Our recirculating chillers hold chip-making tools at temperature from a service area beside them. Each needs an inverter electrical module: one exchangeable unit that carries the pump's inverter drive and the chiller's controller. A stopped chiller stops the tool, so a technician must be able to swap the whole module with hand tools and diagnose it later.

The controller reads two temperatures, a pressure and several switches, works relays, and commands the drive. It runs on 24 V DC, and its signal loom arrives at the module's left. Supply and pump cables arrive from the rear. The drive is already chosen and needs upright airflow. The cabinet is dry, with 100 mm free above the module and an open frame in front.

This is a middle-priced industrial product: cost matters, but less than a failure in service. We have a general sheet-metal and machining shop, electronics assembly, and suppliers of mouldings, castings, cable sets and catalogue hardware.

| Item | Target or limit |
|---|---|
| Volume | 1,500 a year |
| Space, own wiring fitted | 255 wide × 165 deep × 235 mm high |
| Mass | at most 3.5 kg |
| Drive | 108 wide × 128 high × 130 mm deep plus a 7 mm dial, 1.4 kg; four M4 screws on 96 × 118 mm; 10 mm air at each side |
| Drive power | 200 V three-phase, 13 A in, 11 A out, 66 W heat |
| Cabinet frame | two M4 screws from the front, 170 mm apart, 21 mm above the shelf |
| Cabinet shelf | M5 threads in two rows 170 mm apart; in each row 33 and 139 mm behind the frame |
| Shock | 10 g downward |
| Force at each power connection | 50 N forward |
| Surrounding air | −10 to 50 °C |
| Cooling air rise | at most 20 °C |
| Earth path, any panel | at most 0.1 Ω |
| Exchange, after discharge | 15 minutes |

The designer's answer:

**What the drive asks of its mounting**

The drive is 40% of the allowed mass and stands 130 mm out from its seat. At 10 g its 1.4 kg becomes about 140 N, acting roughly 65 mm from the mounting face. With screws 118 mm apart in height, the upper pair is pulled with 140 × 65 / 118 = 77 N and the lower pair is pushed in equally. The screws hardly notice. The sheet behind them is what I must support.

The simplest layout is one flat upright plate with the drive and the boards side by side. It fits: 108 mm of drive, 20 mm of air and a 94 mm board make 222 mm. But the plate then needs gussets against the overhang, and the boards need an earthed screen against the drive's switching noise. Gussets and screen are two side walls, so I start from a hood: an upright plate, a roof and two walls, open at the rear.

The controller could go above the drive, where 59 mm of the height limit remains, but that is the exhaust. It goes outside the left wall instead, in its own tray, with the wall as its screen. The signal loom arrives on that side.

**A hood that can be folded**

The hood is 150 mm wide, 140 deep and 209 high. Its walls stand 19.8 mm from the drive's sides. Roof and both walls in one blank would make a U deeper than it is wide, and our brake can't close that. So the chassis is roof, plate and right wall from one blank, and the left wall is a second piece with a 16 mm flange under the roof. Two half-sheared pegs, 4.8 mm in 5 mm holes, locate it for spot welding.

Each wall also folds a 17 mm lap across the front of the plate, spot welded 10 mm above the plate's lower edge. Without these welds the plate would hang from the roof fold like a flap. The laps lie in front, so the drive's lower edge pushes the plate against them and doesn't peel the welds. The welds sit in nested dimples, so the laps lie flat.

Between the roof fold and the welds the plate spans about 151 mm, with the 77 N pull 38 mm below the fold. The moment is 77 × 38 × 113 / 151 = 2,200 N·mm. Over 145 mm of 1.2 mm sheet that is about 65 MPa, if the load spreads across the full width. Mild steel taken at 140 MPa carries it. Going to 1.6 mm would add a third to roughly 1.4 kg of sheet and use up the mass limit, so all four folded pieces are 1.2 mm galvanised DX51D. I leave the zinc unpainted so that joints conduct.

A 1.2 mm sheet holds fewer than two M4 threads. The tapped holes are therefore drawn into collars 2.5 mm long, about three and a half threads. On the plate they point forward, which keeps the drive's seat flat. The M4 × 12 drive screws end 5.3 mm in front of the plate, so the cabinet tabs stand 8 mm forward and leave 2.7 mm to the frame.

**Air**

The drive stands with its fins upright. The plate stops level with the drive's underside, 47.5 mm above the shelf, so air enters below and leaves through the roof. Twelve slots of 5 × 50 mm over the fins give 3,000 mm², twice the 1,520 mm² circle of the 44 mm fan. Twelve more lie over the case. If the fan moves 0.25 m³/min, 66 W warms the air by 66 / (1.09 × 1,007 × 0.25/60), about 14 °C. That flow is an estimate.

**Fixing to a shelf that the tray hides**

Feet and tabs fold out from the walls to meet the cabinet's points. The tray covers the front left shelf screw from above. That foot therefore has a keyhole: the module is set down over a shoulder screw 9 mm back, then slid forward until the tabs meet the frame. The other three M5 screws are open from above, and the two M4 screws go in from the front.

**Three boards in 51 mm**

The circuits need about 30,600 mm² of FR4. One board of 220 × 139 mm would fit the space, but its tray would hide both left foot screws. I split the circuit by job. The interface board, 94 × 170 mm, takes the loom, the 24 V inlet and the 5 V supply. The processor board, 90 × 145 mm, holds the logic. A 36 × 43 mm daughter board conditions the thermistors.

Stacked, they use 39 mm from the tray's outer face: sheet, 18 mm standoffs, a 10 mm gap, a 5 mm gap and three 1.6 mm boards. That leaves 12 mm to the wall. The tall parts and the loom connectors sit in the 18 mm space, facing two windows in the tray. One rear standoff is 4 mm out of square, so the stack fits only one way. Nylon snap spacers set the board gaps; the connector bodies between the boards stay 0.4 mm apart, though the daughter board's pin tips have only 0.1 mm left. The tolerances of spacer, socket and pins have to be added up before release, and the pins shortened if that gap can close.

The tray is open at the front, for the trimmer, and has a rear window for the model switch and programming plug. Two hooks pass through the wall and keep the bottom in. Two ears on top carry the weight, two behind steady it, and each takes one M4 screw. Lifting the tray 4.5 mm frees the hooks.

**Power at the open rear**

Hard-wired power would make every exchange an electrician's job, so a rail across the rear carries a supply inlet and a motor outlet, both rated 20 A. The outlet has sockets, since the drive can make it live. The inlet has shrouded pins, with the earth pin longer by 2 mm. The earth way is round and the others square, so a plug enters one way.

A plug pushes with 50 N near mid-span: 50 × 147.6 / 4 = 1,850 N·mm. A flat 26 mm strip, cut down to 11.6 mm by the port hole, would see about 660 MPa. With a 19 mm top flange and a 6 mm lip it sees about 18 MPa. The rail's top is 3.5 mm below the drive, and its stud heads 2.7 mm, so the drive comes out rearwards over it. Three M4 earth studs hang under the flange, for supply, drive and motor.

**Making and assembling it**

At 1,500 a year press tools for four blanks would be slow to repay. I use a turret punch and a press brake, with one thickness, one 1.2 mm bend radius and gaps where flanges meet. Boards are etched, routed and populated. Drive, connectors, standoffs, spacers, studs and screws are catalogue parts.

The studs are clinched into the rail. Left wall and rail are then welded to the chassis, and the grommet and power ports snap in. The board stack is built on the bench, screwed into the tray, and the loaded tray is hooked on and screwed down. The drive follows from the rear, then the wiring. The control pairs leave the tray by a window, run round its rear and enter the hood through the grommet.

**Check against the brief**

- Volume: not shown. No dedicated press tools are needed, but the shop hours per module have to be worked out for 1,500 a year.
- Space: met. About 230 mm wide over the control harness, 148 deep, 213 high over the screw heads.
- Mass: about 3.0 kg of 3.5 before the boards' components: drive 1.4, sheet 1.4, the rest 0.2. The components have 0.5 kg left and are still to be weighed.
- Drive seat and side air: met. Collars on 96 × 118 mm; 19.8 mm to the panels, 16.7 mm at the tray screws' ends. The control bundle runs down the left gap beside the terminal steps, where the drive's case is cut back.
- Drive power: connectors rated 20 A for 13 A and 11 A, with their derating at 50 °C to be worked out; warming of the 2.5 mm² leads at 50 °C to be tested.
- Frame and shelf points: met. Tab screws 170 mm apart and 21 mm up; foot holes 170 mm apart, 33 and 139 mm behind the tabs' faces.
- Shock: plate stress about 65 MPa by hand; local stress at the screws and welds to be tested.
- Force at each power connection: met in the rail, about 18 MPa, with the port's flange taking the push. The spot weld at each end is to be tested, as are the snap ears when a plug is pulled out.
- Surrounding air: to be tested at both ends.
- Air rise: about 14 °C estimated; to be tested with the real fan flow.
- Earth path: to be tested. It relies on bare zinc, welds and toothed washers.
- Exchange time: to be tested.
- Controller and later diagnosis: not shown. The drive's display and the tray's windows can be reached, but what the controller reports of a fault has to be specified, and its inputs and relays tested.
- Cost: not costed.

I accept some weaknesses. Nothing is sealed, so fins and boards need blowing clean. The separate left wall costs extra welds. The power leads inside are only about 50 mm long, so replacing the drive alone means undoing its terminals in a tight space.

design.py (build123d, millimetres) builds the pieces and their assembly, and ends with product, the parts list, where each made piece names the folder of its shop programs. Its other words: bodies: what moves as one, the first standing still; joins: how the copies of a body hold; joints: a tree, each at 0 in the pose drawn; after: joints that move first; holds_by: the pair that keeps a setting, or hand, or load; order: each copy with the way it comes from, and how far; show: about six seconds of the product at work; stands: false if it is held, hung or bolted down; mounted: what a wall, door or bench holds; along: threaded on before the wire is fixed; part_of: the larger machine; yearly: how many are made in a year; spec: the ratings, loads, sizes and flows of such a product; harnesses: wires and cables with their ends, holds and runs, cut to length.

FILE: design.py
from build123d import *


# Sheet
T, BEND_R = 1.2, 1.2
BEND = T + BEND_R
RELIEF, CORNER = 0.6, 5
M3, M3_CLEAR, M4, M4_CLEAR, COLLAR_H = 3, 3.4, 4, 5, 1.3
BRIDGE_L, BRIDGE_W, BRIDGE_H, BUNDLE_R = 20, 4, 3.6, 3.4  # bridges for cable ties
M3_WASHER, M4_WASHER, LUG_T = 0.4, 0.5, 0.8  # thicknesses

# Chassis
WIDTH, DEPTH, HEIGHT = 150, 140, 209
WALL_X = WIDTH / 2
PLATE_X, PLATE_Z = WALL_X - BEND, 47.5
LAP_W, LAP_TOP = 17, 184
ROOF_LAP = 16  # the left wall is spot welded under the roof, as the brake can't fold so deep a U
ROOF_LAP_X, PEG_D, PEG_H, PEGS_Y = -66, 4.8, 0.7, (10, 130)  # pegs set the wall to the roof
VENT, VENT_PITCH, VENT_COUNT, VENT_Y = (5, 50), (9, 56), (12, 2), 62  # roof slots over the drive's fins and case
WELD_D, WELD_SEAT_D, WELD_H, WELD_X, WELD_Z = 5.5, 7.5, 0.3, 66, 57.5
TAB_Y, TAB_Z0, TAB_Z1, NOTCH_R = -8, 4, 38, M4_CLEAR / 2
TAB_Z = (TAB_Z0 + TAB_Z1) / 2
FOOT_X, MOUNT_X = 92, 85
FOOT_HOLE, FOOT_HOLES_Y = 6, (25, 131)
KEYHOLE_D, KEYHOLE_L = 10, 9
GROMMET_Y, GROMMET_Z, GROMMET_HOLE, GROMMET_BORE = 117, 78, 12, 8
WALL_TIE = (98, 44)
WALL_LABEL, WALL_LABEL_AT, LABEL_T = (20, 10), (66, 103), 0.1

# Rail for the power ports and the earth studs, across the open rear
RAIL_X, RAIL_Y, RAIL_Z, RAIL_H, RAIL_FLANGE, RAIL_LIP = WALL_X - T, 127, 31, 26, 19, 6
RAIL_TOP = RAIL_Z + RAIL_H / 2
INLET_X, OUTLET_X, PORT, PORT_HOLE, PORT_IN, PORT_OUT, PORT_PITCH = 4, 44, 14, 14.4, 10, 13, 5.7
SUPPLY_EARTH, DRIVE_EARTH, MOTOR_EARTH, EARTH_Y, EARTH_STUD_L = 24, -54, 64, 115, 8
EARTH_STUDS, EARTH_Z = [SUPPLY_EARTH, DRIVE_EARTH, MOTOR_EARTH], RAIL_TOP - T - M4_WASHER

DRIVE_PITCH, DRIVE_Z = (96, 118), 111.5
DRIVE_W, DRIVE_H, DRIVE_D, SINK_D, DRIVE_FOOT, SCREW_WAY = 108, 128, 130, 60, 5, 12
FAN_D, FAN_H, FAN_Y = 44, 16, 29
DIAL_AT, DISPLAY_AT, DISPLAY = (22, 20), (14, 47), (40, 14)
POWER_PITCH, POWER_Y, CONTROL_PITCH, CONTROL_X, CONTROL_Y, TERMINAL_STEP = 7.62, 74, 5, -17, 97, 20
DRIVE_SCREWS = [(sx * DRIVE_PITCH[0] / 2, DRIVE_Z + sz * DRIVE_PITCH[1] / 2) for sx in (-1, 1) for sz in (-1, 1)]
DRIVE_BOTTOM = DRIVE_Z - DRIVE_H / 2
FAN_PLACE = (0, T + FAN_Y, DRIVE_BOTTOM + 2.2)
DIAL_PLACE = (-DIAL_AT[0], T + DRIVE_D + 0.2, DRIVE_Z + DIAL_AT[1])

# Tray
TRAY_W, TRAY_H, TRAY_Y0, TRAY_Y1 = 51, 190, 3, 110
TRAY_X, TRAY_Z = -WALL_X - TRAY_W, HEIGHT - TRAY_H / 2
WINDOW_L, WINDOW_H, WINDOW_R, WINDOW_PITCH = 70, 30, 1.5, 151
WINDOW_Y = (TRAY_Y0 + TRAY_Y1) / 2
TRAY_GAP = 0.5
HOOK_L, HOOK_H, HOOK_PLAY, HOOKS_Y = 22, 6, 0.3, (19, 94)
HOOK_SLOT, HOOK_SLOT_Z, HOOK_LIFT = (24, 8), 21.5, 4.5
EAR_W, EAR_L, TOP_EARS_Y, REAR_EARS_Z, REAR_SCREW_Y = 16, 15, (28, 85), (56, 189), 118
SERVICE_X, SERVICE_Z = 30, 140  # a rear window for the model switch and the programming plug
SIDE_TIE, REAR_TIE_X = (70, 165), -101

# Boards: sizes are depth and height; places on a board are (y, z) of the product
BOARD_T, PITCH, PIN, PIN_HOLE, PIN_TAIL = 1.6, 2.54, 0.64, 1.0, 3
STANDOFF_L, STANDOFF_AF, STANDOFF_BORE, STANDOFF_HOLE, STUD_L = 18, 5, 8, 3.2, 6
BOARD_GAP, DAUGHTER_GAP, SPACER_HOLE = 10, 5, 3
INTERFACE_SIZE, INTERFACE_Y = (94, 170), WINDOW_Y
PROCESSOR_SIZE, PROCESSOR_Y = (90, 145), WINDOW_Y
DAUGHTER_SIZE, DAUGHTER_Y, DAUGHTER_Z = (36, 43), 40, 73
INTERFACE_X = TRAY_X + T + STANDOFF_L + BOARD_T
PROCESSOR_X = INTERFACE_X + BOARD_GAP
DAUGHTER_X = PROCESSOR_X + BOARD_T + DAUGHTER_GAP
# One rear standoff is out of square, so that the stack fits one way only
STANDOFFS = [(INTERFACE_Y + y, TRAY_Z + z) for y, z in ((-42, -80), (-42, 80), (42, -76), (42, 80))]
SPACERS = [(PROCESSOR_Y + y, TRAY_Z + z) for y in (-39, 39) for z in (-68, 68)]
SHORT_SPACERS = [(DAUGHTER_Y + y * 14, DAUGHTER_Z + z * 17.5) for y, z in ((-1, -1), (1, 1), (1, -1))]
STACK_Y, SIGNAL_Z, SIGNAL_ROWS, SUPPLY_Z, SUPPLY_ROWS = 16.5, 97.5, 32, 163, 6
HEADER_W, HEADER_H, HEADER_FLOOR = 8.6, 9.2, 2.5
STRIP_Y, STRIP_ROWS, STRIP_H = 53, 6, 1.5
SIGNAL, SUPPLY, STRIP = (STACK_Y, SIGNAL_Z, SIGNAL_ROWS), (STACK_Y, SUPPLY_Z, SUPPLY_ROWS), (STRIP_Y, DAUGHTER_Z, STRIP_ROWS)
DRIVE_PLUG = (29, 185)
HEADER_LABEL, HEADER_LABEL_Z = (7.5, 35), 74.5

INTERFACE = Plane((INTERFACE_X, INTERFACE_Y, TRAY_Z), x_dir=(0, -1, 0), z_dir=(-1, 0, 0))
PROCESSOR = Plane((PROCESSOR_X, PROCESSOR_Y, TRAY_Z), x_dir=(0, 1, 0), z_dir=(1, 0, 0))
DAUGHTER = Plane((DAUGHTER_X, DAUGHTER_Y, DAUGHTER_Z), x_dir=(0, 1, 0), z_dir=(1, 0, 0))
STANDING = (Align.CENTER, Align.CENTER, Align.MIN)


def facing_right(x, y, z):
    return Plane((x, y, z), x_dir=(0, 1, 0), z_dir=(1, 0, 0)).location


def facing_left(x, y, z):
    return Plane((x, y, z), x_dir=(0, -1, 0), z_dir=(-1, 0, 0)).location


def facing_rear(x, y, z):
    return Plane((x, y, z), x_dir=(-1, 0, 0), z_dir=(0, 1, 0)).location


def facing_down(x, y, z):
    return Plane((x, y, z), x_dir=(1, 0, 0), z_dir=(0, 0, -1)).location


def on_board(board, y, z):
    place = board.to_local_coords(Vector(board.origin.X, y, z))
    return place.X, place.Y


def folded(*corners):
    """The section of a sheet whose middle line runs through the corners."""
    with BuildSketch() as section:
        with BuildLine():
            FilletPolyline(*corners, radius=BEND_R + T / 2)
        trace(line_width=T)
    return section.sketch


def bridge():
    """A strap lanced up from a sheet whose face is z = 0."""
    end, top = BRIDGE_L / 2, BRIDGE_L / 2 - BRIDGE_H
    ridge = [(end, 0), (top, BRIDGE_H), (-top, BRIDGE_H), (-end, 0)]
    with BuildPart() as strap:
        with BuildSketch(Plane.XZ):
            Polygon(*ridge, *[(x, z - T) for x, z in reversed(ridge)], align=None)
        extrude(amount=BRIDGE_W / 2, both=True)
    return strap.part


def side_wall(top, inner_x):
    """A right-hand wall with its foot, tab and lap; its top is folded in as far as inner_x."""
    wall, lap_y, tab_y = WALL_X - T / 2, -T / 2, TAB_Y + T / 2
    with BuildPart() as side:
        with BuildSketch(Plane.XZ.offset(-BEND)):
            add(folded((inner_x, top - T / 2), (wall, top - T / 2), (wall, T / 2), (FOOT_X, T / 2)))
        extrude(amount=DEPTH - BEND, dir=(0, 1, 0))
        with Locations((WALL_X - T, T, LAP_TOP)):  # closes the corner below its relief
            Box(T, BEND, top - BEND - RELIEF - LAP_TOP, align=Align.MIN)
        with BuildSketch(Plane.XY.offset(PLATE_Z)):  # lap
            add(folded((wall, BEND), (wall, lap_y), (WALL_X - LAP_W, lap_y)))
        extrude(amount=LAP_TOP - PLATE_Z, dir=(0, 0, 1))
        with BuildSketch(Plane.XY.offset(TAB_Z0)):  # tab
            add(folded((wall, BEND), (wall, tab_y), (FOOT_X, tab_y)))
        extrude(amount=TAB_Z1 - TAB_Z0, dir=(0, 0, 1))
        corners = side.edges().filter_by(lambda edge: abs(edge.length - T) < 0.01)
        chamfer([edge for edge in corners if round(edge.center().X, 2) in (WALL_X - LAP_W, FOOT_X)], CORNER)
        fillet(side.edges().sort_by_distance((wall, BEND, TAB_Z1))[0], NOTCH_R)
        with Locations(*[(MOUNT_X, y, 0) for y in FOOT_HOLES_Y]):  # for M5 screws into the cabinet's shelf
            Cylinder(FOOT_HOLE / 2, T, align=STANDING, mode=Mode.SUBTRACT)
        with Locations(facing_rear(MOUNT_X, TAB_Y, TAB_Z)):  # collar, tapped M4 for a screw through the cabinet's upright
            Cylinder((M4 + T) / 2, T + COLLAR_H, align=STANDING)
            Cylinder(M4 / 2, T + COLLAR_H, align=STANDING, mode=Mode.SUBTRACT)
        with Locations(facing_rear(WELD_X, -T, WELD_Z)):  # the dimple in which the lap is spot welded
            Cylinder(WELD_D / 2, T + WELD_H, align=STANDING)
            Cylinder(WELD_D / 2, WELD_H, align=STANDING, mode=Mode.SUBTRACT)
    return side.part


def make_chassis():
    with BuildPart() as chassis:
        with BuildSketch(Plane.YZ.offset(-PLATE_X)):  # the plate, folded down from the roof
            add(folded((2 * BEND, HEIGHT - T / 2), (T / 2, HEIGHT - T / 2), (T / 2, PLATE_Z)))
        extrude(amount=2 * PLATE_X, dir=(1, 0, 0))
        with Locations(*[facing_rear(x, 0, WELD_Z) for x in (-WELD_X, WELD_X)]):  # seats for the dimples, so that the laps lie flat
            Cylinder(WELD_SEAT_D / 2, T + WELD_H, align=STANDING)
            Cylinder(WELD_SEAT_D / 2, WELD_H, align=STANDING, mode=Mode.SUBTRACT)
        add(side_wall(HEIGHT, -PLATE_X))
        with Locations(*[facing_rear(x, -COLLAR_H, z) for x, z in DRIVE_SCREWS]):  # collars, tapped M4
            Cylinder((M4 + T) / 2, T + COLLAR_H, align=STANDING)
            Cylinder(M4 / 2, T + COLLAR_H, align=STANDING, mode=Mode.SUBTRACT)
        with BuildSketch(Plane.XY.offset(HEIGHT)):
            with Locations((0, VENT_Y)), GridLocations(*VENT_PITCH, *VENT_COUNT):
                Rectangle(*VENT)
            with Locations(*[(ROOF_LAP_X, y) for y in PEGS_Y]):
                Circle(M4_CLEAR / 2)
            with Locations(*[(EAR_L / 2 - WALL_X, y) for y in TOP_EARS_Y]):  # notches for the tray's ears
                Rectangle(EAR_L + 2 * TRAY_GAP, EAR_W + 2 * TRAY_GAP)
        extrude(amount=-T, mode=Mode.SUBTRACT)
    return chassis.part


def make_left_wall():
    with BuildPart() as wall:
        add(side_wall(HEIGHT - T, WALL_X - ROOF_LAP))
        mirror(about=Plane.YZ, mode=Mode.REPLACE)
        with Locations(facing_right(T - WALL_X, *WALL_TIE) * Rot(Z=90)):
            Box(BRIDGE_L, BRIDGE_W, 2 * T, mode=Mode.SUBTRACT)
            add(bridge())
        with Locations(*[facing_down(ROOF_LAP_X, y, HEIGHT - T) for y in TOP_EARS_Y], *[facing_right(-WALL_X, REAR_SCREW_Y, z) for z in REAR_EARS_Z]):
            Cylinder((M4 + T) / 2, T + COLLAR_H, align=STANDING)  # collars, tapped M4
            Cylinder(M4 / 2, T + COLLAR_H, align=STANDING, mode=Mode.SUBTRACT)
        with Locations(*[(ROOF_LAP_X, y, HEIGHT - 2 * T) for y in PEGS_Y]):  # half-sheared pegs
            Cylinder(PEG_D / 2, T + PEG_H, align=STANDING)
            Cylinder(PEG_D / 2, PEG_H, align=STANDING, mode=Mode.SUBTRACT)
        with BuildSketch(Plane.YZ.offset(-WALL_X)):
            with Locations((GROMMET_Y, GROMMET_Z)):
                Circle(GROMMET_HOLE / 2)
            with Locations(*[(y, HOOK_SLOT_Z) for y in HOOKS_Y]):
                Rectangle(*HOOK_SLOT)
        extrude(amount=T, mode=Mode.SUBTRACT)
        with BuildSketch():  # the hole under the tray is a keyhole, which slides under a shoulder screw in the shelf
            with Locations((-MOUNT_X, FOOT_HOLES_Y[0] - KEYHOLE_L)):
                Circle(KEYHOLE_D / 2)
                Rectangle(FOOT_HOLE, KEYHOLE_L, align=(Align.CENTER, Align.MIN))
        extrude(amount=T, mode=Mode.SUBTRACT)
    return wall.part


def make_rail():
    flange, end = (RAIL_H - T) / 2, RAIL_X - T / 2
    with BuildPart() as rail:
        with BuildSketch(Plane.YZ):  # flange, web and lip
            add(folded((-RAIL_FLANGE, flange), (-T / 2, flange), (-T / 2, -flange), (-RAIL_LIP, -flange)))
        extrude(amount=RAIL_X - BEND, both=True)
        with BuildSketch():  # the ends, which are spot welded to the walls
            add(folded((-end, -RAIL_FLANGE), (-end, -T / 2), (end, -T / 2), (end, -RAIL_FLANGE)))
        extrude(amount=RAIL_H / 2 - BEND, both=True)
        with Locations((INLET_X, 0), (OUTLET_X, 0)):
            Box(PORT_HOLE, 2 * T, PORT_HOLE, mode=Mode.SUBTRACT)
        with Locations(*[facing_down(x, EARTH_Y - RAIL_Y, RAIL_H / 2) for x in EARTH_STUDS]):  # for M4 self-clinching studs
            Cylinder(M4 / 2, T, align=STANDING, mode=Mode.SUBTRACT)
    return rail.part


def make_tray():
    flange, rear, shoulder = (TRAY_H - T) / 2, TRAY_Y1 - T / 2, BEND + RELIEF
    ear, hook = TRAY_W - T / 2, TRAY_W + T + HOOK_PLAY + T / 2
    with BuildPart() as tray:
        with BuildSketch(Plane.XZ.offset(-TRAY_Y0)):  # side and flange
            add(folded((T / 2, 0), (T / 2, flange), (TRAY_W, flange)))
        extrude(amount=TRAY_Y1 - BEND - TRAY_Y0, dir=(0, 1, 0))
        with BuildSketch():  # rear wall
            add(folded((T / 2, WINDOW_Y), (T / 2, rear), (TRAY_W - BEND, rear)))
        extrude(amount=TRAY_H / 2 - BEND, dir=(0, 0, 1))
        with Locations((shoulder, TRAY_Y1 - T, 0)):
            Box(TRAY_W - BEND - shoulder, T, TRAY_H / 2 - T - TRAY_GAP, align=Align.MIN)
        with BuildSketch(Plane.YZ):
            with Locations((WINDOW_Y, WINDOW_PITCH / 2)):
                RectangleRounded(WINDOW_L, WINDOW_H, WINDOW_R)
        extrude(amount=T, mode=Mode.SUBTRACT)
        mirror(about=Plane.XY)
        with BuildSketch(*[Plane.XZ.offset(-y) for y in HOOKS_Y]):  # hooks through the left wall
            add(folded((TRAY_W - BEND, -flange), (hook, -flange), (hook, T / 2 - flange - HOOK_H)))
        extrude(amount=HOOK_L / 2, both=True)
        with BuildSketch(*[Plane.XY.offset(z - TRAY_Z) for z in REAR_EARS_Z]):  # ears against the left wall
            add(folded((TRAY_W / 2, rear), (ear, rear), (ear, TRAY_Y1 + EAR_L)))
        extrude(amount=EAR_W / 2, both=True)
        with Locations(*[(TRAY_W + EAR_L / 2, y, flange) for y in TOP_EARS_Y]):  # ears on top of it
            Box(EAR_L, EAR_W, T)
        with Locations(*[facing_down(ROOF_LAP_X - TRAY_X, y, TRAY_H / 2) for y in TOP_EARS_Y],
                       *[facing_left(TRAY_W, REAR_SCREW_Y, z - TRAY_Z) for z in REAR_EARS_Z]):
            Cylinder(M4_CLEAR / 2, T, align=STANDING, mode=Mode.SUBTRACT)
        with BuildSketch(Plane.XZ.offset(-TRAY_Y1)):
            with Locations((SERVICE_X, SERVICE_Z - TRAY_Z)):
                RectangleRounded(WINDOW_H, WINDOW_L, WINDOW_R)
        extrude(amount=T, mode=Mode.SUBTRACT)
        with Locations(*[facing_right(0, y, z - TRAY_Z) for y, z in STANDOFFS]):
            Cylinder(M3_CLEAR / 2, T, align=STANDING, mode=Mode.SUBTRACT)
        with Locations(facing_left(0, SIDE_TIE[0], SIDE_TIE[1] - TRAY_Z), facing_rear(REAR_TIE_X - TRAY_X, TRAY_Y1, GROMMET_Z - TRAY_Z)):
            Box(BRIDGE_L, BRIDGE_W, 2 * T, mode=Mode.SUBTRACT)
            add(bridge())
    return tray.part


def bare_board(board, size, holes, connectors):
    """holes: diameter and places; connectors: place and number of pin pairs."""
    with BuildPart() as laminate:
        with BuildSketch():
            Rectangle(*size)
            for d, places in holes:
                with Locations(*[on_board(board, y, z) for y, z in places]):
                    Circle(d / 2, mode=Mode.SUBTRACT)
            for y, z, rows in connectors:
                with Locations(on_board(board, y, z)), GridLocations(PITCH, PITCH, 2, rows):
                    Circle(PIN_HOLE / 2, mode=Mode.SUBTRACT)
        extrude(amount=BOARD_T)
    return laminate.part


def make_interface_board():
    return bare_board(INTERFACE, INTERFACE_SIZE, [(STANDOFF_HOLE, STANDOFFS), (SPACER_HOLE, SPACERS)], [SIGNAL, SUPPLY])


def make_processor_board():
    return bare_board(PROCESSOR, PROCESSOR_SIZE, [(SPACER_HOLE, SPACERS + SHORT_SPACERS)], [SIGNAL, SUPPLY, STRIP])


def make_daughter_board():
    return bare_board(DAUGHTER, DAUGHTER_SIZE, [(SPACER_HOLE, SHORT_SPACERS)], [STRIP])


def make_box_header(rows, ribs=()):
    """Shrouded two-row header, 2.54 pitch."""
    length, wall = (rows + 2) * PITCH, 1.1
    with BuildPart() as header:
        Box(HEADER_W, length, HEADER_H, align=STANDING)
        with Locations(*[(0, y) for y in ((wall - length) / 2, *ribs, (length - wall) / 2)]):
            Box(HEADER_W + 0.8, wall, HEADER_H, align=STANDING)
        with Locations((0, 0, HEADER_FLOOR)):
            Box(HEADER_W - 2 * wall, length - 2 * wall, HEADER_H, align=STANDING, mode=Mode.SUBTRACT)
        with Locations((0, 0, -PIN_TAIL)), GridLocations(PITCH, PITCH, 2, rows):
            Box(PIN, PIN, PIN_TAIL + 8, align=STANDING)
    return header.part


def make_pin_strip():
    with BuildPart() as strip:
        Box(2 * PITCH, STRIP_ROWS * PITCH, STRIP_H, align=STANDING)
        with Locations((0, 0, -PIN_TAIL)), GridLocations(PITCH, PITCH, 2, STRIP_ROWS):
            Box(PIN, PIN, PIN_TAIL + 4.4, align=STANDING)
    return strip.part


def make_socket(rows, room):
    """Two-row socket, 2.54 pitch; it stops 0.4 short of its header's floor."""
    with BuildPart() as socket:
        Box(2 * PITCH, rows * PITCH, room - 0.4, align=STANDING)
        with Locations((0, 0, 0.5)), GridLocations(PITCH, PITCH, 2, rows):
            Box(PIN, PIN, room, align=STANDING, mode=Mode.SUBTRACT)
        with Locations((0, 0, -PIN_TAIL)), GridLocations(PITCH, PITCH, 2, rows):
            Box(PIN, PIN, PIN_TAIL, align=STANDING)
    return socket.part


def make_screw(d, length):
    """ISO 7045 pan head screw with a cross recess."""
    head_d, head_h = {M3: (5.6, 2.4), M4: (8, 3.1)}[d]
    with BuildPart() as screw:
        Cylinder(head_d / 2, head_h, align=STANDING)
        fillet(screw.edges().sort_by(Axis.Z)[-1], 0.55 * head_h)
        Cylinder(d / 2, length, align=(Align.CENTER, Align.CENTER, Align.MAX))
        chamfer(screw.edges().sort_by(Axis.Z)[0], 0.12 * d)
        with Locations((0, 0, head_h)), PolarLocations(0, 2, angular_range=180):
            Box(d, d / 4, head_h, mode=Mode.SUBTRACT)
    return screw.part


def make_nut(d):
    """ISO 4032 hexagon nut."""
    flats, height = {M3: (5.5, 2.4), M4: (7, 3.2)}[d]
    with BuildPart() as nut:
        with BuildSketch():
            RegularPolygon(flats / 2, 6, major_radius=False)
            Circle(d / 2, mode=Mode.SUBTRACT)
        extrude(amount=height)
    return nut.part


def make_earth_stud():
    """Self-clinching stud: the head bears on the sheet's far face at z = 0, and the ribbed neck bites into the hole."""
    with BuildPart() as stud:
        Cylinder(M4 / 2, EARTH_STUD_L, align=STANDING)
        chamfer(stud.edges().sort_by(Axis.Z)[-1], 0.5)
        Cylinder(3.2, 0.8, align=(Align.CENTER, Align.CENTER, Align.MAX))
        Cylinder(M4 / 2 + 0.04, T, align=STANDING)
    return stud.part


def make_power_port(pins):
    """A four-pole panel connector with a flange, two snap ears and a catch for the plug's latch: shrouded pins, or sockets in sleeves.

    The earth's way is round and the others square, so a plug fits one way only; the earth pin leads by 2."""
    ear = [(PORT / 2 - 1, -T - 0.3), (PORT_HOLE / 2 + 0.7, -T - 0.3), (PORT / 2, -7), (PORT / 2 - 1, -7)]
    catch = [(PORT / 2, 3.5), (PORT / 2 + 1.4, 3.5), (PORT / 2, 6)]
    way, contact, floor = 4.8, 1.6, 2
    *live, earth = GridLocations(PORT_PITCH, PORT_PITCH, 2, 2).locations
    with BuildPart() as port:
        with Locations((0, 0, -PORT_IN)):
            Box(PORT, PORT, PORT_IN + (PORT_OUT if pins else 6), align=STANDING)
        Box(PORT + 4, PORT + 2, 1.5, align=STANDING)
        with BuildSketch(Plane.XZ):
            Polygon(*ear, align=None)
            mirror(about=Plane.YZ)
        with BuildSketch(Plane.YZ):
            Polygon(*catch, align=None)
        extrude(amount=2.5, both=True)
        with BuildSketch(Plane.XY.offset(floor)):
            with Locations(*live):
                Rectangle(way, way)
            with Locations(earth):
                Circle(way / 2)
        extrude(amount=PORT_OUT - floor, mode=Mode.SUBTRACT if pins else Mode.ADD)
        for places, length in ((live, 7), ([earth], 9)):
            with Locations((0, 0, floor)), Locations(*places):
                Box(contact, contact, length if pins else PORT_OUT, align=STANDING, mode=Mode.ADD if pins else Mode.SUBTRACT)
    return port.part


def make_standoff():
    with BuildPart() as standoff:
        with BuildSketch():
            RegularPolygon(STANDOFF_AF / 2, 6, major_radius=False)
        extrude(amount=STANDOFF_L)
        Cylinder(M3 / 2, STANDOFF_L + STUD_L, align=STANDING)
        chamfer(standoff.edges().sort_by(Axis.Z)[-1], 0.3)
        Cylinder(M3 / 2, STANDOFF_BORE, align=STANDING, mode=Mode.SUBTRACT)
    return standoff.part


def make_spacer(gap, nose):
    """A nylon post with a slit barb at each end; the origin is its middle."""
    body, neck, barb, seat = 2.4, SPACER_HOLE / 2 - 0.05, SPACER_HOLE / 2 + 0.3, gap / 2
    catch = seat + BOARD_T + 0.1
    with BuildPart() as spacer:
        with BuildSketch(Plane.XZ):
            Polygon((0, 0), (body, 0), (body, seat), (neck, seat), (neck, catch), (barb, catch),
                    (neck, catch + 0.7 * nose), (0.9, catch + nose), (0, catch + nose), align=None)
        revolve(axis=Axis.Z)
        with Locations((0, 0, seat - 2)):
            Box(0.9, 2 * body, gap + nose, align=STANDING, mode=Mode.SUBTRACT)
        with Locations((0, 0, seat)), GridLocations(0, 2 * body, 1, 2):  # flat sides let the closed barb pass the hole
            Box(2 * body, body, gap + nose, align=STANDING, mode=Mode.SUBTRACT)
        mirror(about=Plane.XY)
    return spacer.part


def make_grommet():
    with BuildPart() as grommet:
        Cylinder(GROMMET_HOLE / 2 + 2, T + 4)
        fillet(grommet.edges().filter_by(GeomType.CIRCLE), 1)
        Cylinder(GROMMET_HOLE, T, mode=Mode.SUBTRACT)
        Cylinder(GROMMET_HOLE / 2, T)
        Hole(GROMMET_BORE / 2)
    return grommet.part


def make_toothed_washer(d):
    """DIN 6797 A."""
    bore, thickness = {M3: (3.2, M3_WASHER), M4: (4.3, M4_WASHER)}[d]
    with BuildPart() as washer:
        with BuildSketch():
            Circle(d)
            Circle(bore / 2, mode=Mode.SUBTRACT)
            with PolarLocations(d, 2 * d):
                Rectangle(0.4 * d, 0.8, mode=Mode.SUBTRACT)
        extrude(amount=thickness)
    return washer.part


def make_label(size):
    with BuildPart() as label:
        with BuildSketch():
            RectangleRounded(*size, 1.2)
        extrude(amount=LABEL_T)
    return label.part


def drive_outline():
    """The drive seen from its panel, with a way for the screwdriver at each corner."""
    with BuildSketch() as outline:
        Rectangle(DRIVE_W, DRIVE_H)
        with GridLocations(DRIVE_W, DRIVE_H, 2, 2):
            RectangleRounded(2 * SCREW_WAY, 2 * SCREW_WAY, 4, mode=Mode.SUBTRACT)
    return outline.sketch


def make_drive_heat_sink():
    fin_depth = SINK_D - 7
    with BuildPart() as sink:
        extrude(drive_outline(), SINK_D)
        with GridLocations(7, 0, 11, 1):
            Box(5, DRIVE_H, fin_depth, align=STANDING, mode=Mode.SUBTRACT)
        with GridLocations(DRIVE_PITCH[0], 0, 2, 1):
            Box(8, DRIVE_H, fin_depth, align=STANDING, mode=Mode.SUBTRACT)
            Box(SCREW_WAY, DRIVE_H, DRIVE_FOOT, align=STANDING)
        with GridLocations(*DRIVE_PITCH, 2, 2):
            Hole(2.5)
        with Locations(facing_rear(0, -DRIVE_H / 2, FAN_Y)):  # the fan's frame, struts, spindle and finger guard
            Box(FAN_D + 4, FAN_D + 4, FAN_H, align=STANDING)
            Cylinder(FAN_D / 2, FAN_H, align=STANDING, mode=Mode.SUBTRACT)
            with PolarLocations(0, 2, angular_range=180):
                Box(FAN_D + 2, 3, 2, align=STANDING)
            Cylinder(1.5, FAN_H - 2, align=STANDING)
            with Locations((0, 0, 1)):
                Torus(15, 0.8)
    return sink.part


def make_drive_fan():
    with BuildPart() as fan:
        Cylinder(10, 10, align=STANDING)
        with Locations((0, 0, 5)), PolarLocations(14, 7):
            Box(13, 11, 1, rotation=(40, 0, 0))
        Hole(1.55)
    return fan.part


def make_drive_case():
    bottom = -DRIVE_H / 2
    with BuildPart() as case:
        with BuildSketch(Plane.XY.offset(SINK_D)):
            add(drive_outline())
        extrude(amount=DRIVE_D - SINK_D)
        chamfer(case.edges().group_by(Axis.Z)[-1], 1.5)
        with Locations(facing_right(DRIVE_W / 2, 10, 85), facing_left(-DRIVE_W / 2, 10, 85), facing_rear(0, DRIVE_H / 2, 85)):
            with GridLocations(5, 20, 14, 2):  # vents
                Box(2.5, 16, 6, mode=Mode.SUBTRACT)
        for x, y, depth, pitch, ways in ((0, bottom, POWER_Y, POWER_PITCH, 11), (-CONTROL_X, bottom + TERMINAL_STEP, CONTROL_Y, CONTROL_PITCH, 8)):
            with Locations((0, y + TERMINAL_STEP / 2, depth + 8)):  # a step with a row of screw terminals
                Box(DRIVE_W, TERMINAL_STEP, DRIVE_D, align=STANDING, mode=Mode.SUBTRACT)
            with Locations(facing_rear(x, y, depth), (x, y + 7, depth + 5)), GridLocations(pitch, 0, ways, 1):
                Cylinder(0.3 * pitch, 8, align=STANDING, mode=Mode.SUBTRACT)
        with Locations((*DISPLAY_AT, DRIVE_D)):
            Box(*DISPLAY, 4, mode=Mode.SUBTRACT)
        with Locations((-16, DIAL_AT[1], DRIVE_D)), GridLocations(14, 13, 3, 2):  # keys
            Box(10, 8, 1, align=STANDING)
        with Locations((*DIAL_AT, DRIVE_D)):
            Cylinder(3, 5, align=STANDING)
    return case.part


def make_drive_display():
    with BuildPart() as display:
        Box(*DISPLAY, 2, align=(Align.CENTER, Align.CENTER, Align.MAX))
    return display.part


def make_drive_dial():
    with BuildPart() as dial:
        with BuildSketch():
            Circle(11)
            with PolarLocations(11.5, 16):
                Circle(1.2, mode=Mode.SUBTRACT)
        extrude(amount=7)
        Cylinder(3.05, 5, align=STANDING, mode=Mode.SUBTRACT)
    return dial.part


if __name__ == "__main__":
    standoff, nut, earth_stud, earth_nut = make_standoff(), make_nut(M3), make_earth_stud(), make_nut(M4)
    washer, small_washer = make_toothed_washer(M4), make_toothed_washer(M3)
    spacer, short_spacer = make_spacer(BOARD_GAP, 4), make_spacer(DAUGHTER_GAP, 2.5)
    drive_screw, tray_screw, standoff_screw = make_screw(M4, 12), make_screw(M4, 6), make_screw(M3, 6)
    drive = facing_rear(0, T, DRIVE_Z)
    ears = [Location((ROOF_LAP_X, y, HEIGHT)) for y in TOP_EARS_Y] + [facing_left(-WALL_X - T, REAR_SCREW_Y, z) for z in REAR_EARS_Z]
    assembly = Compound(children=[
        Location() * make_chassis(),  # Chassis-1
        Location() * make_left_wall(),  # Left wall-1
        Location((0, RAIL_Y, RAIL_Z)) * make_rail(),  # Rail-1
        Location((TRAY_X, 0, TRAY_Z)) * make_tray(),  # Tray-1
        *[ear * Location((0, 0, M4_WASHER)) * tray_screw for ear in ears],  # Tray screw
        *[facing_right(TRAY_X + T, y, z) * standoff for y, z in STANDOFFS],  # Standoff
        *[facing_right(INTERFACE_X, y, z) * small_washer for y, z in STANDOFFS],  # Small toothed washer
        *[facing_left(TRAY_X, y, z) * small_washer for y, z in STANDOFFS],  # Small toothed washer
        *[facing_left(TRAY_X - M3_WASHER, y, z) * standoff_screw for y, z in STANDOFFS],  # Standoff screw
        *[facing_right(INTERFACE_X + M3_WASHER, y, z) * nut for y, z in STANDOFFS],  # Nut
        INTERFACE.location * make_interface_board(),  # Interface board-1
        PROCESSOR.location * make_processor_board(),  # Processor board-1
        DAUGHTER.location * make_daughter_board(),  # Daughter board-1
        *[facing_right(INTERFACE_X + BOARD_GAP / 2, y, z) * spacer for y, z in SPACERS],  # Spacer
        *[facing_right(DAUGHTER_X - DAUGHTER_GAP / 2, y, z) * short_spacer for y, z in SHORT_SPACERS],  # Short spacer
        facing_right(INTERFACE_X, STACK_Y, SIGNAL_Z) * make_box_header(SIGNAL_ROWS, ribs=(0, 20)),  # Signal header-1
        facing_right(INTERFACE_X, STACK_Y, SUPPLY_Z) * make_box_header(SUPPLY_ROWS),  # Supply header-1
        facing_left(PROCESSOR_X, STACK_Y, SIGNAL_Z) * make_socket(SIGNAL_ROWS, BOARD_GAP - HEADER_FLOOR),  # Signal socket-1
        facing_left(PROCESSOR_X, STACK_Y, SUPPLY_Z) * make_socket(SUPPLY_ROWS, BOARD_GAP - HEADER_FLOOR),  # Supply socket-1
        facing_right(PROCESSOR_X + BOARD_T, STRIP_Y, DAUGHTER_Z) * make_socket(STRIP_ROWS, DAUGHTER_GAP - STRIP_H),  # Strip socket-1
        facing_left(DAUGHTER_X, STRIP_Y, DAUGHTER_Z) * make_pin_strip(),  # Pin strip-1
        drive * make_drive_heat_sink(),  # Drive heat sink-1
        drive * make_drive_case(),  # Drive case-1
        drive * Location((*DISPLAY_AT, DRIVE_D)) * make_drive_display(),  # Drive display-1
        facing_rear(*DIAL_PLACE) * make_drive_dial(),  # Drive dial-1
        Location(FAN_PLACE) * make_drive_fan(),  # Drive fan-1
        *[facing_rear(x, T + DRIVE_FOOT, z) * washer for x, z in DRIVE_SCREWS],  # Toothed washer
        *[facing_rear(x, T + DRIVE_FOOT + M4_WASHER, z) * drive_screw for x, z in DRIVE_SCREWS],  # Drive screw
        *[ear * washer for ear in ears],  # Toothed washer
        *[facing_down(x, EARTH_Y, z) * washer for z in (RAIL_TOP - T, EARTH_Z - LUG_T) for x in EARTH_STUDS],  # Toothed washer
        *[facing_down(x, EARTH_Y, RAIL_TOP) * earth_stud for x in EARTH_STUDS],  # Earth stud
        *[facing_down(x, EARTH_Y, EARTH_Z - LUG_T - M4_WASHER) * earth_nut for x in EARTH_STUDS],  # Earth nut
        facing_rear(INLET_X, RAIL_Y, RAIL_Z) * make_power_port(pins=True),  # Supply inlet-1
        facing_rear(OUTLET_X, RAIL_Y, RAIL_Z) * make_power_port(pins=False),  # Motor outlet-1
        facing_right(T / 2 - WALL_X, GROMMET_Y, GROMMET_Z) * make_grommet(),  # Grommet-1
        facing_right(WALL_X, *WALL_LABEL_AT) * make_label(WALL_LABEL),  # Wall label-1
        facing_rear(INTERFACE_X + HEADER_H / 2, STACK_Y - HEADER_W / 2 - LABEL_T, HEADER_LABEL_Z) * make_label(HEADER_LABEL),  # Header label-1
    ])


def copies(name, count=4, first=1):
    return [f"{name}-{first + n}" for n in range(count)]


def put(names, way, travel):
    return {"put": names, "from": way, "travel": travel}


def drive_terminals(x, depth, height, pitch):
    return {"on": "Drive case-1", "by": "ferrule", "at": [x, T + depth, DRIVE_BOTTOM + height], "out": DOWN, "row": RIGHT, "pitch": pitch}


def port_end(copy, x):
    return {"on": "Rail-1", "drawn": copy, "by": "Mega-Fit 2x2", "at": [x, RAIL_Y - PORT_IN, RAIL_Z], "out": FRONT,
            "keyed": "the inlet has pins, the outlet sockets"}


def earth_lug(copy, x):
    return {"on": copy, "by": "ring M4", "at": [x, EARTH_Y, EARTH_Z], "out": FRONT, "row": DOWN}


def phases(nets, port, amps):
    return [[net, f"drive.{pin}", f"{port}.{pin}", f"2.5 mm2 {colour} 600 V", amps]
            for pin, (net, colour) in enumerate(zip(nets, ("red", "white", "black")), 1)]


LEFT, RIGHT, FRONT, REAR, DOWN, UP = [-1, 0, 0], [1, 0, 0], [0, -1, 0], [0, 1, 0], [0, 0, -1], [0, 0, 1]
STEEL = {"material": "galvanised steel DX51D", "finish": "zinc steel"}
INVERTER = "inverter drive 2.2 kW, 200 V three-phase, with fan, display and setting dial"
CONNECTOR = {"material": "PBT-GF30 V0", "finish": "#38363b plastic"}
NYLON = {"material": "PA6", "finish": "#e8e6dc plastic"}
POWER_PORT = {"material": "PA6 V0", "finish": "black plastic", "grams": 6}
WASHER = {"material": "spring steel", "finish": "zinc steel"}
EARTH_WIRE = "2.5 mm2 green-yellow 600 V"
LABEL = {"material": "polyester film", "finish": "#efeee4 plastic", "grams": 0.1}

product = {
    "name": "Chiller inverter electrical module",
    "yearly": 1500,
    "part_of": "recirculating chiller",
    "stands": False,
    "mounted": ["Chassis-1", "Left wall-1"],  # feet and tabs are screwed to the cabinet
    "pieces": {
        "Chassis": {"folder": "chassis", **STEEL},
        "Left wall": {"folder": "left_wall", **STEEL},
        "Rail": {"folder": "rail", **STEEL},
        "Tray": {"folder": "tray", **STEEL},
        "Interface board": {"folder": "interface_board", "material": "FR4", "finish": "#1f8a57 plastic"},
        "Processor board": {"folder": "processor_board", "material": "FR4", "finish": "#2f6b4c plastic"},
        "Daughter board": {"folder": "daughter_board", "material": "FR4", "finish": "#2f6b4c plastic"},
        "Standoff": {"bought": "hexagon standoff M3 x 18, male-female", "material": "brass C360", "finish": "brass", "grams": 3.2,
                     "threads": [{"male": False, "d": M3, "pitch": 0.5, "from": [0, 0, 0], "to": [0, 0, STANDOFF_BORE]},
                                 {"male": True, "d": M3, "pitch": 0.5, "from": [0, 0, STANDOFF_L], "to": [0, 0, STANDOFF_L + STUD_L]}]},
        "Spacer": {"bought": "snap-in board spacer 10 mm for 3 mm holes", "grams": 0.3, **NYLON},
        "Short spacer": {"bought": "snap-in board spacer 5 mm for 3 mm holes", "grams": 0.2, **NYLON},
        "Signal header": {"bought": "box header 2x32, 2.54 pitch", "grams": 7, **CONNECTOR},
        "Supply header": {"bought": "box header 2x6, 2.54 pitch", "grams": 1.5, **CONNECTOR},
        "Signal socket": {"bought": "board socket 2x32, 2.54 pitch", "grams": 5, **CONNECTOR},
        "Supply socket": {"bought": "board socket 2x6, 2.54 pitch", "grams": 1, **CONNECTOR},
        "Strip socket": {"bought": "low board socket 2x6, 2.54 pitch", "grams": 0.4, **CONNECTOR},
        "Pin strip": {"bought": "low pin header 2x6, 2.54 pitch", "grams": 0.3, **CONNECTOR},
        "Drive heat sink": {"bought": INVERTER, "material": "aluminium A380", "finish": "aluminium", "grams": 700},
        "Drive case": {"bought": INVERTER, "material": "PC-ABS V0", "finish": "#303236 plastic", "grams": 680},
        "Drive display": {"bought": INVERTER, "material": "PC", "finish": "#8a1512 plastic", "grams": 3},
        "Drive dial": {"bought": INVERTER, "material": "ABS", "finish": "light grey plastic", "grams": 3},
        "Drive fan": {"bought": INVERTER, "material": "PBT-GF30 V0", "finish": "black plastic", "grams": 14},
        "Drive screw": {"bought": "ISO7045 M4x12"},
        "Tray screw": {"bought": "ISO7045 M4x6"},
        "Earth stud": {"bought": "self-clinching stud M4 x 8, raised head, ribbed neck", "material": "bolt steel 23MnB4", "finish": "zinc steel", "grams": 1,
                       "threads": [{"male": True, "d": M4, "pitch": 0.7, "from": [0, 0, 2], "to": [0, 0, EARTH_STUD_L]}]},
        "Earth nut": {"bought": "ISO4032 M4"},
        "Standoff screw": {"bought": "ISO7045 M3x6"},
        "Nut": {"bought": "ISO4032 M3"},
        "Toothed washer": {"bought": "toothed lock washer DIN 6797 A 4.3", "grams": 0.1, **WASHER},
        "Small toothed washer": {"bought": "toothed lock washer DIN 6797 A 3.2", "grams": 0.05, **WASHER},
        "Supply inlet": {"bought": "snap-in panel connector 2x2, pins, polarised, latching, earth first, 5.7 pitch, 600 V 20 A", **POWER_PORT},
        "Motor outlet": {"bought": "snap-in panel connector 2x2, sockets, polarised, latching, 5.7 pitch, 600 V 20 A", **POWER_PORT},
        "Grommet": {"bought": "cable grommet, 8 bore, for a 12 hole", "material": "rubber CR", "finish": "black rubber", "grams": 0.6},
        "Wall label": {"bought": "blank self-adhesive label 20 x 10", **LABEL},
        "Header label": {"bought": "blank self-adhesive label 35 x 7.5", **LABEL},
    },
    "bodies": {"frame": ["Chassis-1"], "fan": ["Drive fan-1"], "dial": ["Drive dial-1"]},
    "joints": [
        {"name": "fan", "type": "hinge", "on": "frame", "moves": "fan", "at": FAN_PLACE, "axis": [0, 0, 1]},
        {"name": "dial", "type": "hinge", "on": "frame", "moves": "dial", "at": DIAL_PLACE, "axis": REAR,
         "holds_by": ["Drive dial-1", "Drive case-1"]},  # the detent is inside the drive's encoder
    ],
    "joins": [
        # The chassis closes on itself at the right lap: that spot weld is the welded seam of its own process
        ["Left wall-1", "Chassis-1", "weld"],  # spot welds: one at the left lap; under the roof, two between the tray's ears and two behind them
        *[["Rail-1", wall, "weld"] for wall in ("Chassis-1", "Left wall-1")],  # a spot weld at each end, the flat electrode outside
        *[[name, "Interface board-1", "solder"] for name in ("Signal header-1", "Supply header-1")],
        *[[name, "Processor board-1", "solder"] for name in ("Signal socket-1", "Supply socket-1", "Strip socket-1")],
        ["Pin strip-1", "Daughter board-1", "solder"],
        *[[name, board, "snap"] for name in copies("Spacer") for board in ("Interface board-1", "Processor board-1")],
        *[[name, board, "snap"] for name in copies("Short spacer", 3) for board in ("Processor board-1", "Daughter board-1")],
        ["Grommet-1", "Left wall-1", "snap"],
        *[[name, "Rail-1", "snap"] for name in ("Supply inlet-1", "Motor outlet-1")],
        *[[name, "Rail-1", "press"] for name in copies("Earth stud", 3)],  # clinched
        ["Wall label-1", "Chassis-1", "glue"],
        ["Header label-1", "Signal header-1", "glue"],
    ],
    "order": [
        {"put": ["Chassis-1"]},
        {"put": ["Left wall-1"], "path": [[0, 0, -PEG_H], [0, -WELD_H, 0], [-30, 0, 0]]},
        {"group": "rail", "steps": [{"put": ["Rail-1"]}, put(copies("Earth stud", 3), UP, 10)]},
        put(["@rail"], REAR, 40),
        put(["Grommet-1"], LEFT, 20),
        put(["Supply inlet-1", "Motor outlet-1"], REAR, 30),
        {"group": "daughter", "steps": [{"put": ["Daughter board-1"]}, put(["Pin strip-1"], LEFT, 10)]},
        {"group": "processor", "steps": [
            {"put": ["Processor board-1"]},
            put(["Signal socket-1", "Supply socket-1"], LEFT, 10),
            put(["Strip socket-1"], RIGHT, 10),
            put(copies("Short spacer", 3), RIGHT, 10),
            put(["@daughter"], RIGHT, 15)]},
        {"group": "stack", "steps": [
            {"put": ["Interface board-1"]},
            put(["Signal header-1", "Supply header-1"], RIGHT, 10),
            put(["Header label-1"], FRONT, 10),
            put(copies("Standoff"), LEFT, 10),
            put(copies("Small toothed washer"), RIGHT, 10),
            put(copies("Nut"), RIGHT, 10),
            put(copies("Spacer"), RIGHT, 10),
            put(["@processor"], RIGHT, 20)]},
        {"group": "tray", "steps": [
            {"put": ["Tray-1"]},
            put(["@stack"], RIGHT, TRAY_W + EAR_L),
            put(copies("Small toothed washer", first=5), LEFT, 10),
            put(copies("Standoff screw"), LEFT, 10)]},
        {"put": ["@tray"], "path": [[0, 0, HOOK_LIFT], [-30, 0, 0]]},
        put(copies("Toothed washer", 2, first=5), UP, 10),
        put(copies("Tray screw", 2), UP, 10),
        put(copies("Toothed washer", 2, first=7), LEFT, 10),
        put(copies("Tray screw", 2, first=3), LEFT, 10),
        {"put": ["Drive heat sink-1", "Drive case-1", "Drive display-1", "Drive dial-1", "Drive fan-1"], "path": [[0, 0, FAN_H], [0, DEPTH, 0]]},
        put(copies("Toothed washer"), REAR, DEPTH),
        put(copies("Toothed washer", 3, first=9), DOWN, 10),
        put(copies("Drive screw"), REAR, DEPTH + 10),
        put(copies("Toothed washer", 3, first=12), DOWN, 10),  # below the earth lugs
        put(copies("Earth nut", 3), DOWN, 10),
        put(["Wall label-1"], RIGHT, 10),
    ],
    "harnesses": [
        {"name": "Control",  # the chiller's own loom takes the interface board's other six connectors
         "ends": {"board": {"board": "Interface board-1", "ref": "J1"},
                  "run": drive_terminals(CONTROL_X - 2 * CONTROL_PITCH, CONTROL_Y, TERMINAL_STEP, CONTROL_PITCH),
                  "link": drive_terminals(CONTROL_X, CONTROL_Y, TERMINAL_STEP, CONTROL_PITCH)},
         "holds": {"side": {"tie": "Tray-1", "at": [TRAY_X - BRIDGE_H - BUNDLE_R, *SIDE_TIE], "along": REAR},
                   "rear": {"tie": "Tray-1", "at": [REAR_TIE_X, TRAY_Y1 + BRIDGE_H + BUNDLE_R, GROMMET_Z], "along": RIGHT},
                   "wall": {"tie": "Left wall-1", "at": [T - WALL_X + BRIDGE_H + BUNDLE_R, *WALL_TIE], "along": DOWN}},
         "runs": [{"via": ["board", 55, [-134, 45, 177], "side", 126, [-130, 115, 118], "rear"], "cover": "sleeve"},
                  {"via": ["rear", 75, [-WALL_X, GROMMET_Y, GROMMET_Z], "wall"], "cover": "twisted"},  # two twisted pairs, laid as one bundle
                  {"via": ["wall", 96, [-62, 93, 25], [-49, 92, 18], [-32, 94, 26], "run"], "cover": "twisted"},
                  {"via": ["wall", 110, [-62, 100, 22], [-43, 101, 12], [-22, 100, 24], "link"], "cover": "twisted"}],
         # GND goes to the drive's control common: it is the return of RUN and the reference of the RS-485 pair
         "wires": [["RUN", "board.1", "run.1", "AWG22 brown 600 V", 0.01], ["GND", "board.2", "run.2", "AWG22 brown 600 V", 0.01],
                   ["DRIVE_A", "board.3", "link.1", "AWG22 brown 600 V", 0.05], ["DRIVE_B", "board.4", "link.2", "AWG22 blue 600 V", 0.05]]},
        {"name": "Supply", "after": "Drive screw-1",  # fed through the chiller's 16 A breaker and its contactor
         "ends": {"inlet": port_end("Supply inlet-1", INLET_X), "drive": drive_terminals(0, POWER_Y, 0, POWER_PITCH),
                  "earth": earth_lug("Earth stud-1", SUPPLY_EARTH)},
         "runs": [["inlet", 50, "drive"], ["inlet", 52, "earth"]],
         "wires": [*phases(["L1", "L2", "L3"], "inlet", 13), ["PE", "inlet.4", "earth.1", EARTH_WIRE]]},
        {"name": "Motor", "after": "Drive screw-1",  # to the pump
         "ends": {"outlet": port_end("Motor outlet-1", OUTLET_X), "drive": drive_terminals(4 * POWER_PITCH, POWER_Y, 0, POWER_PITCH),
                  "earth": earth_lug("Earth stud-3", MOTOR_EARTH)},
         "runs": [["outlet", 53, "drive"], ["outlet", 52, "earth"]],
         "wires": [*phases(["U", "V", "W"], "outlet", 11), ["PE", "outlet.4", "earth.1", EARTH_WIRE]]},
        {"name": "Earth", "after": "Drive screw-1",
         "ends": {"drive": drive_terminals(-5 * POWER_PITCH, POWER_Y, 0, POWER_PITCH), "earth": earth_lug("Earth stud-2", DRIVE_EARTH)},
         "runs": [{"via": ["drive", 53, [-38, 75, 29], [-52, 89, 29], "earth"], "dressed": True}],
         "wires": [["PE", "drive.1", "earth.1", EARTH_WIRE]]},
    ],
    "spec": {"size": [222, 148, 213], "grams": 3000, "celsius": [-10, 50], "ambient": 50,
             "volts": 200, "watts": 2200,  # the drive's supply and its motor's rating; the boards take 1 A at 24 V DC besides
             "loads": [{"on": "Drive case-1", "newtons": 140, "way": DOWN},  # a shock of 10 g
                       *[{"on": port, "newtons": 50, "way": FRONT} for port in ("Supply inlet-1", "Motor outlet-1")]],  # plugging in
             # each foot has two holes in a row, not a square of four
             "mates": [[piece, face] for piece in ("Chassis-1", "Left wall-1") for face in ("M4", f"holes {FOOT_HOLES_Y[1] - FOOT_HOLES_Y[0]}")]},
    "show": [{"light": True, "seconds": 1}, {"move": {"dial": 270}, "seconds": 1.5}, {"move": {"fan": 2160}, "seconds": 3.5, "steady": True}],
}
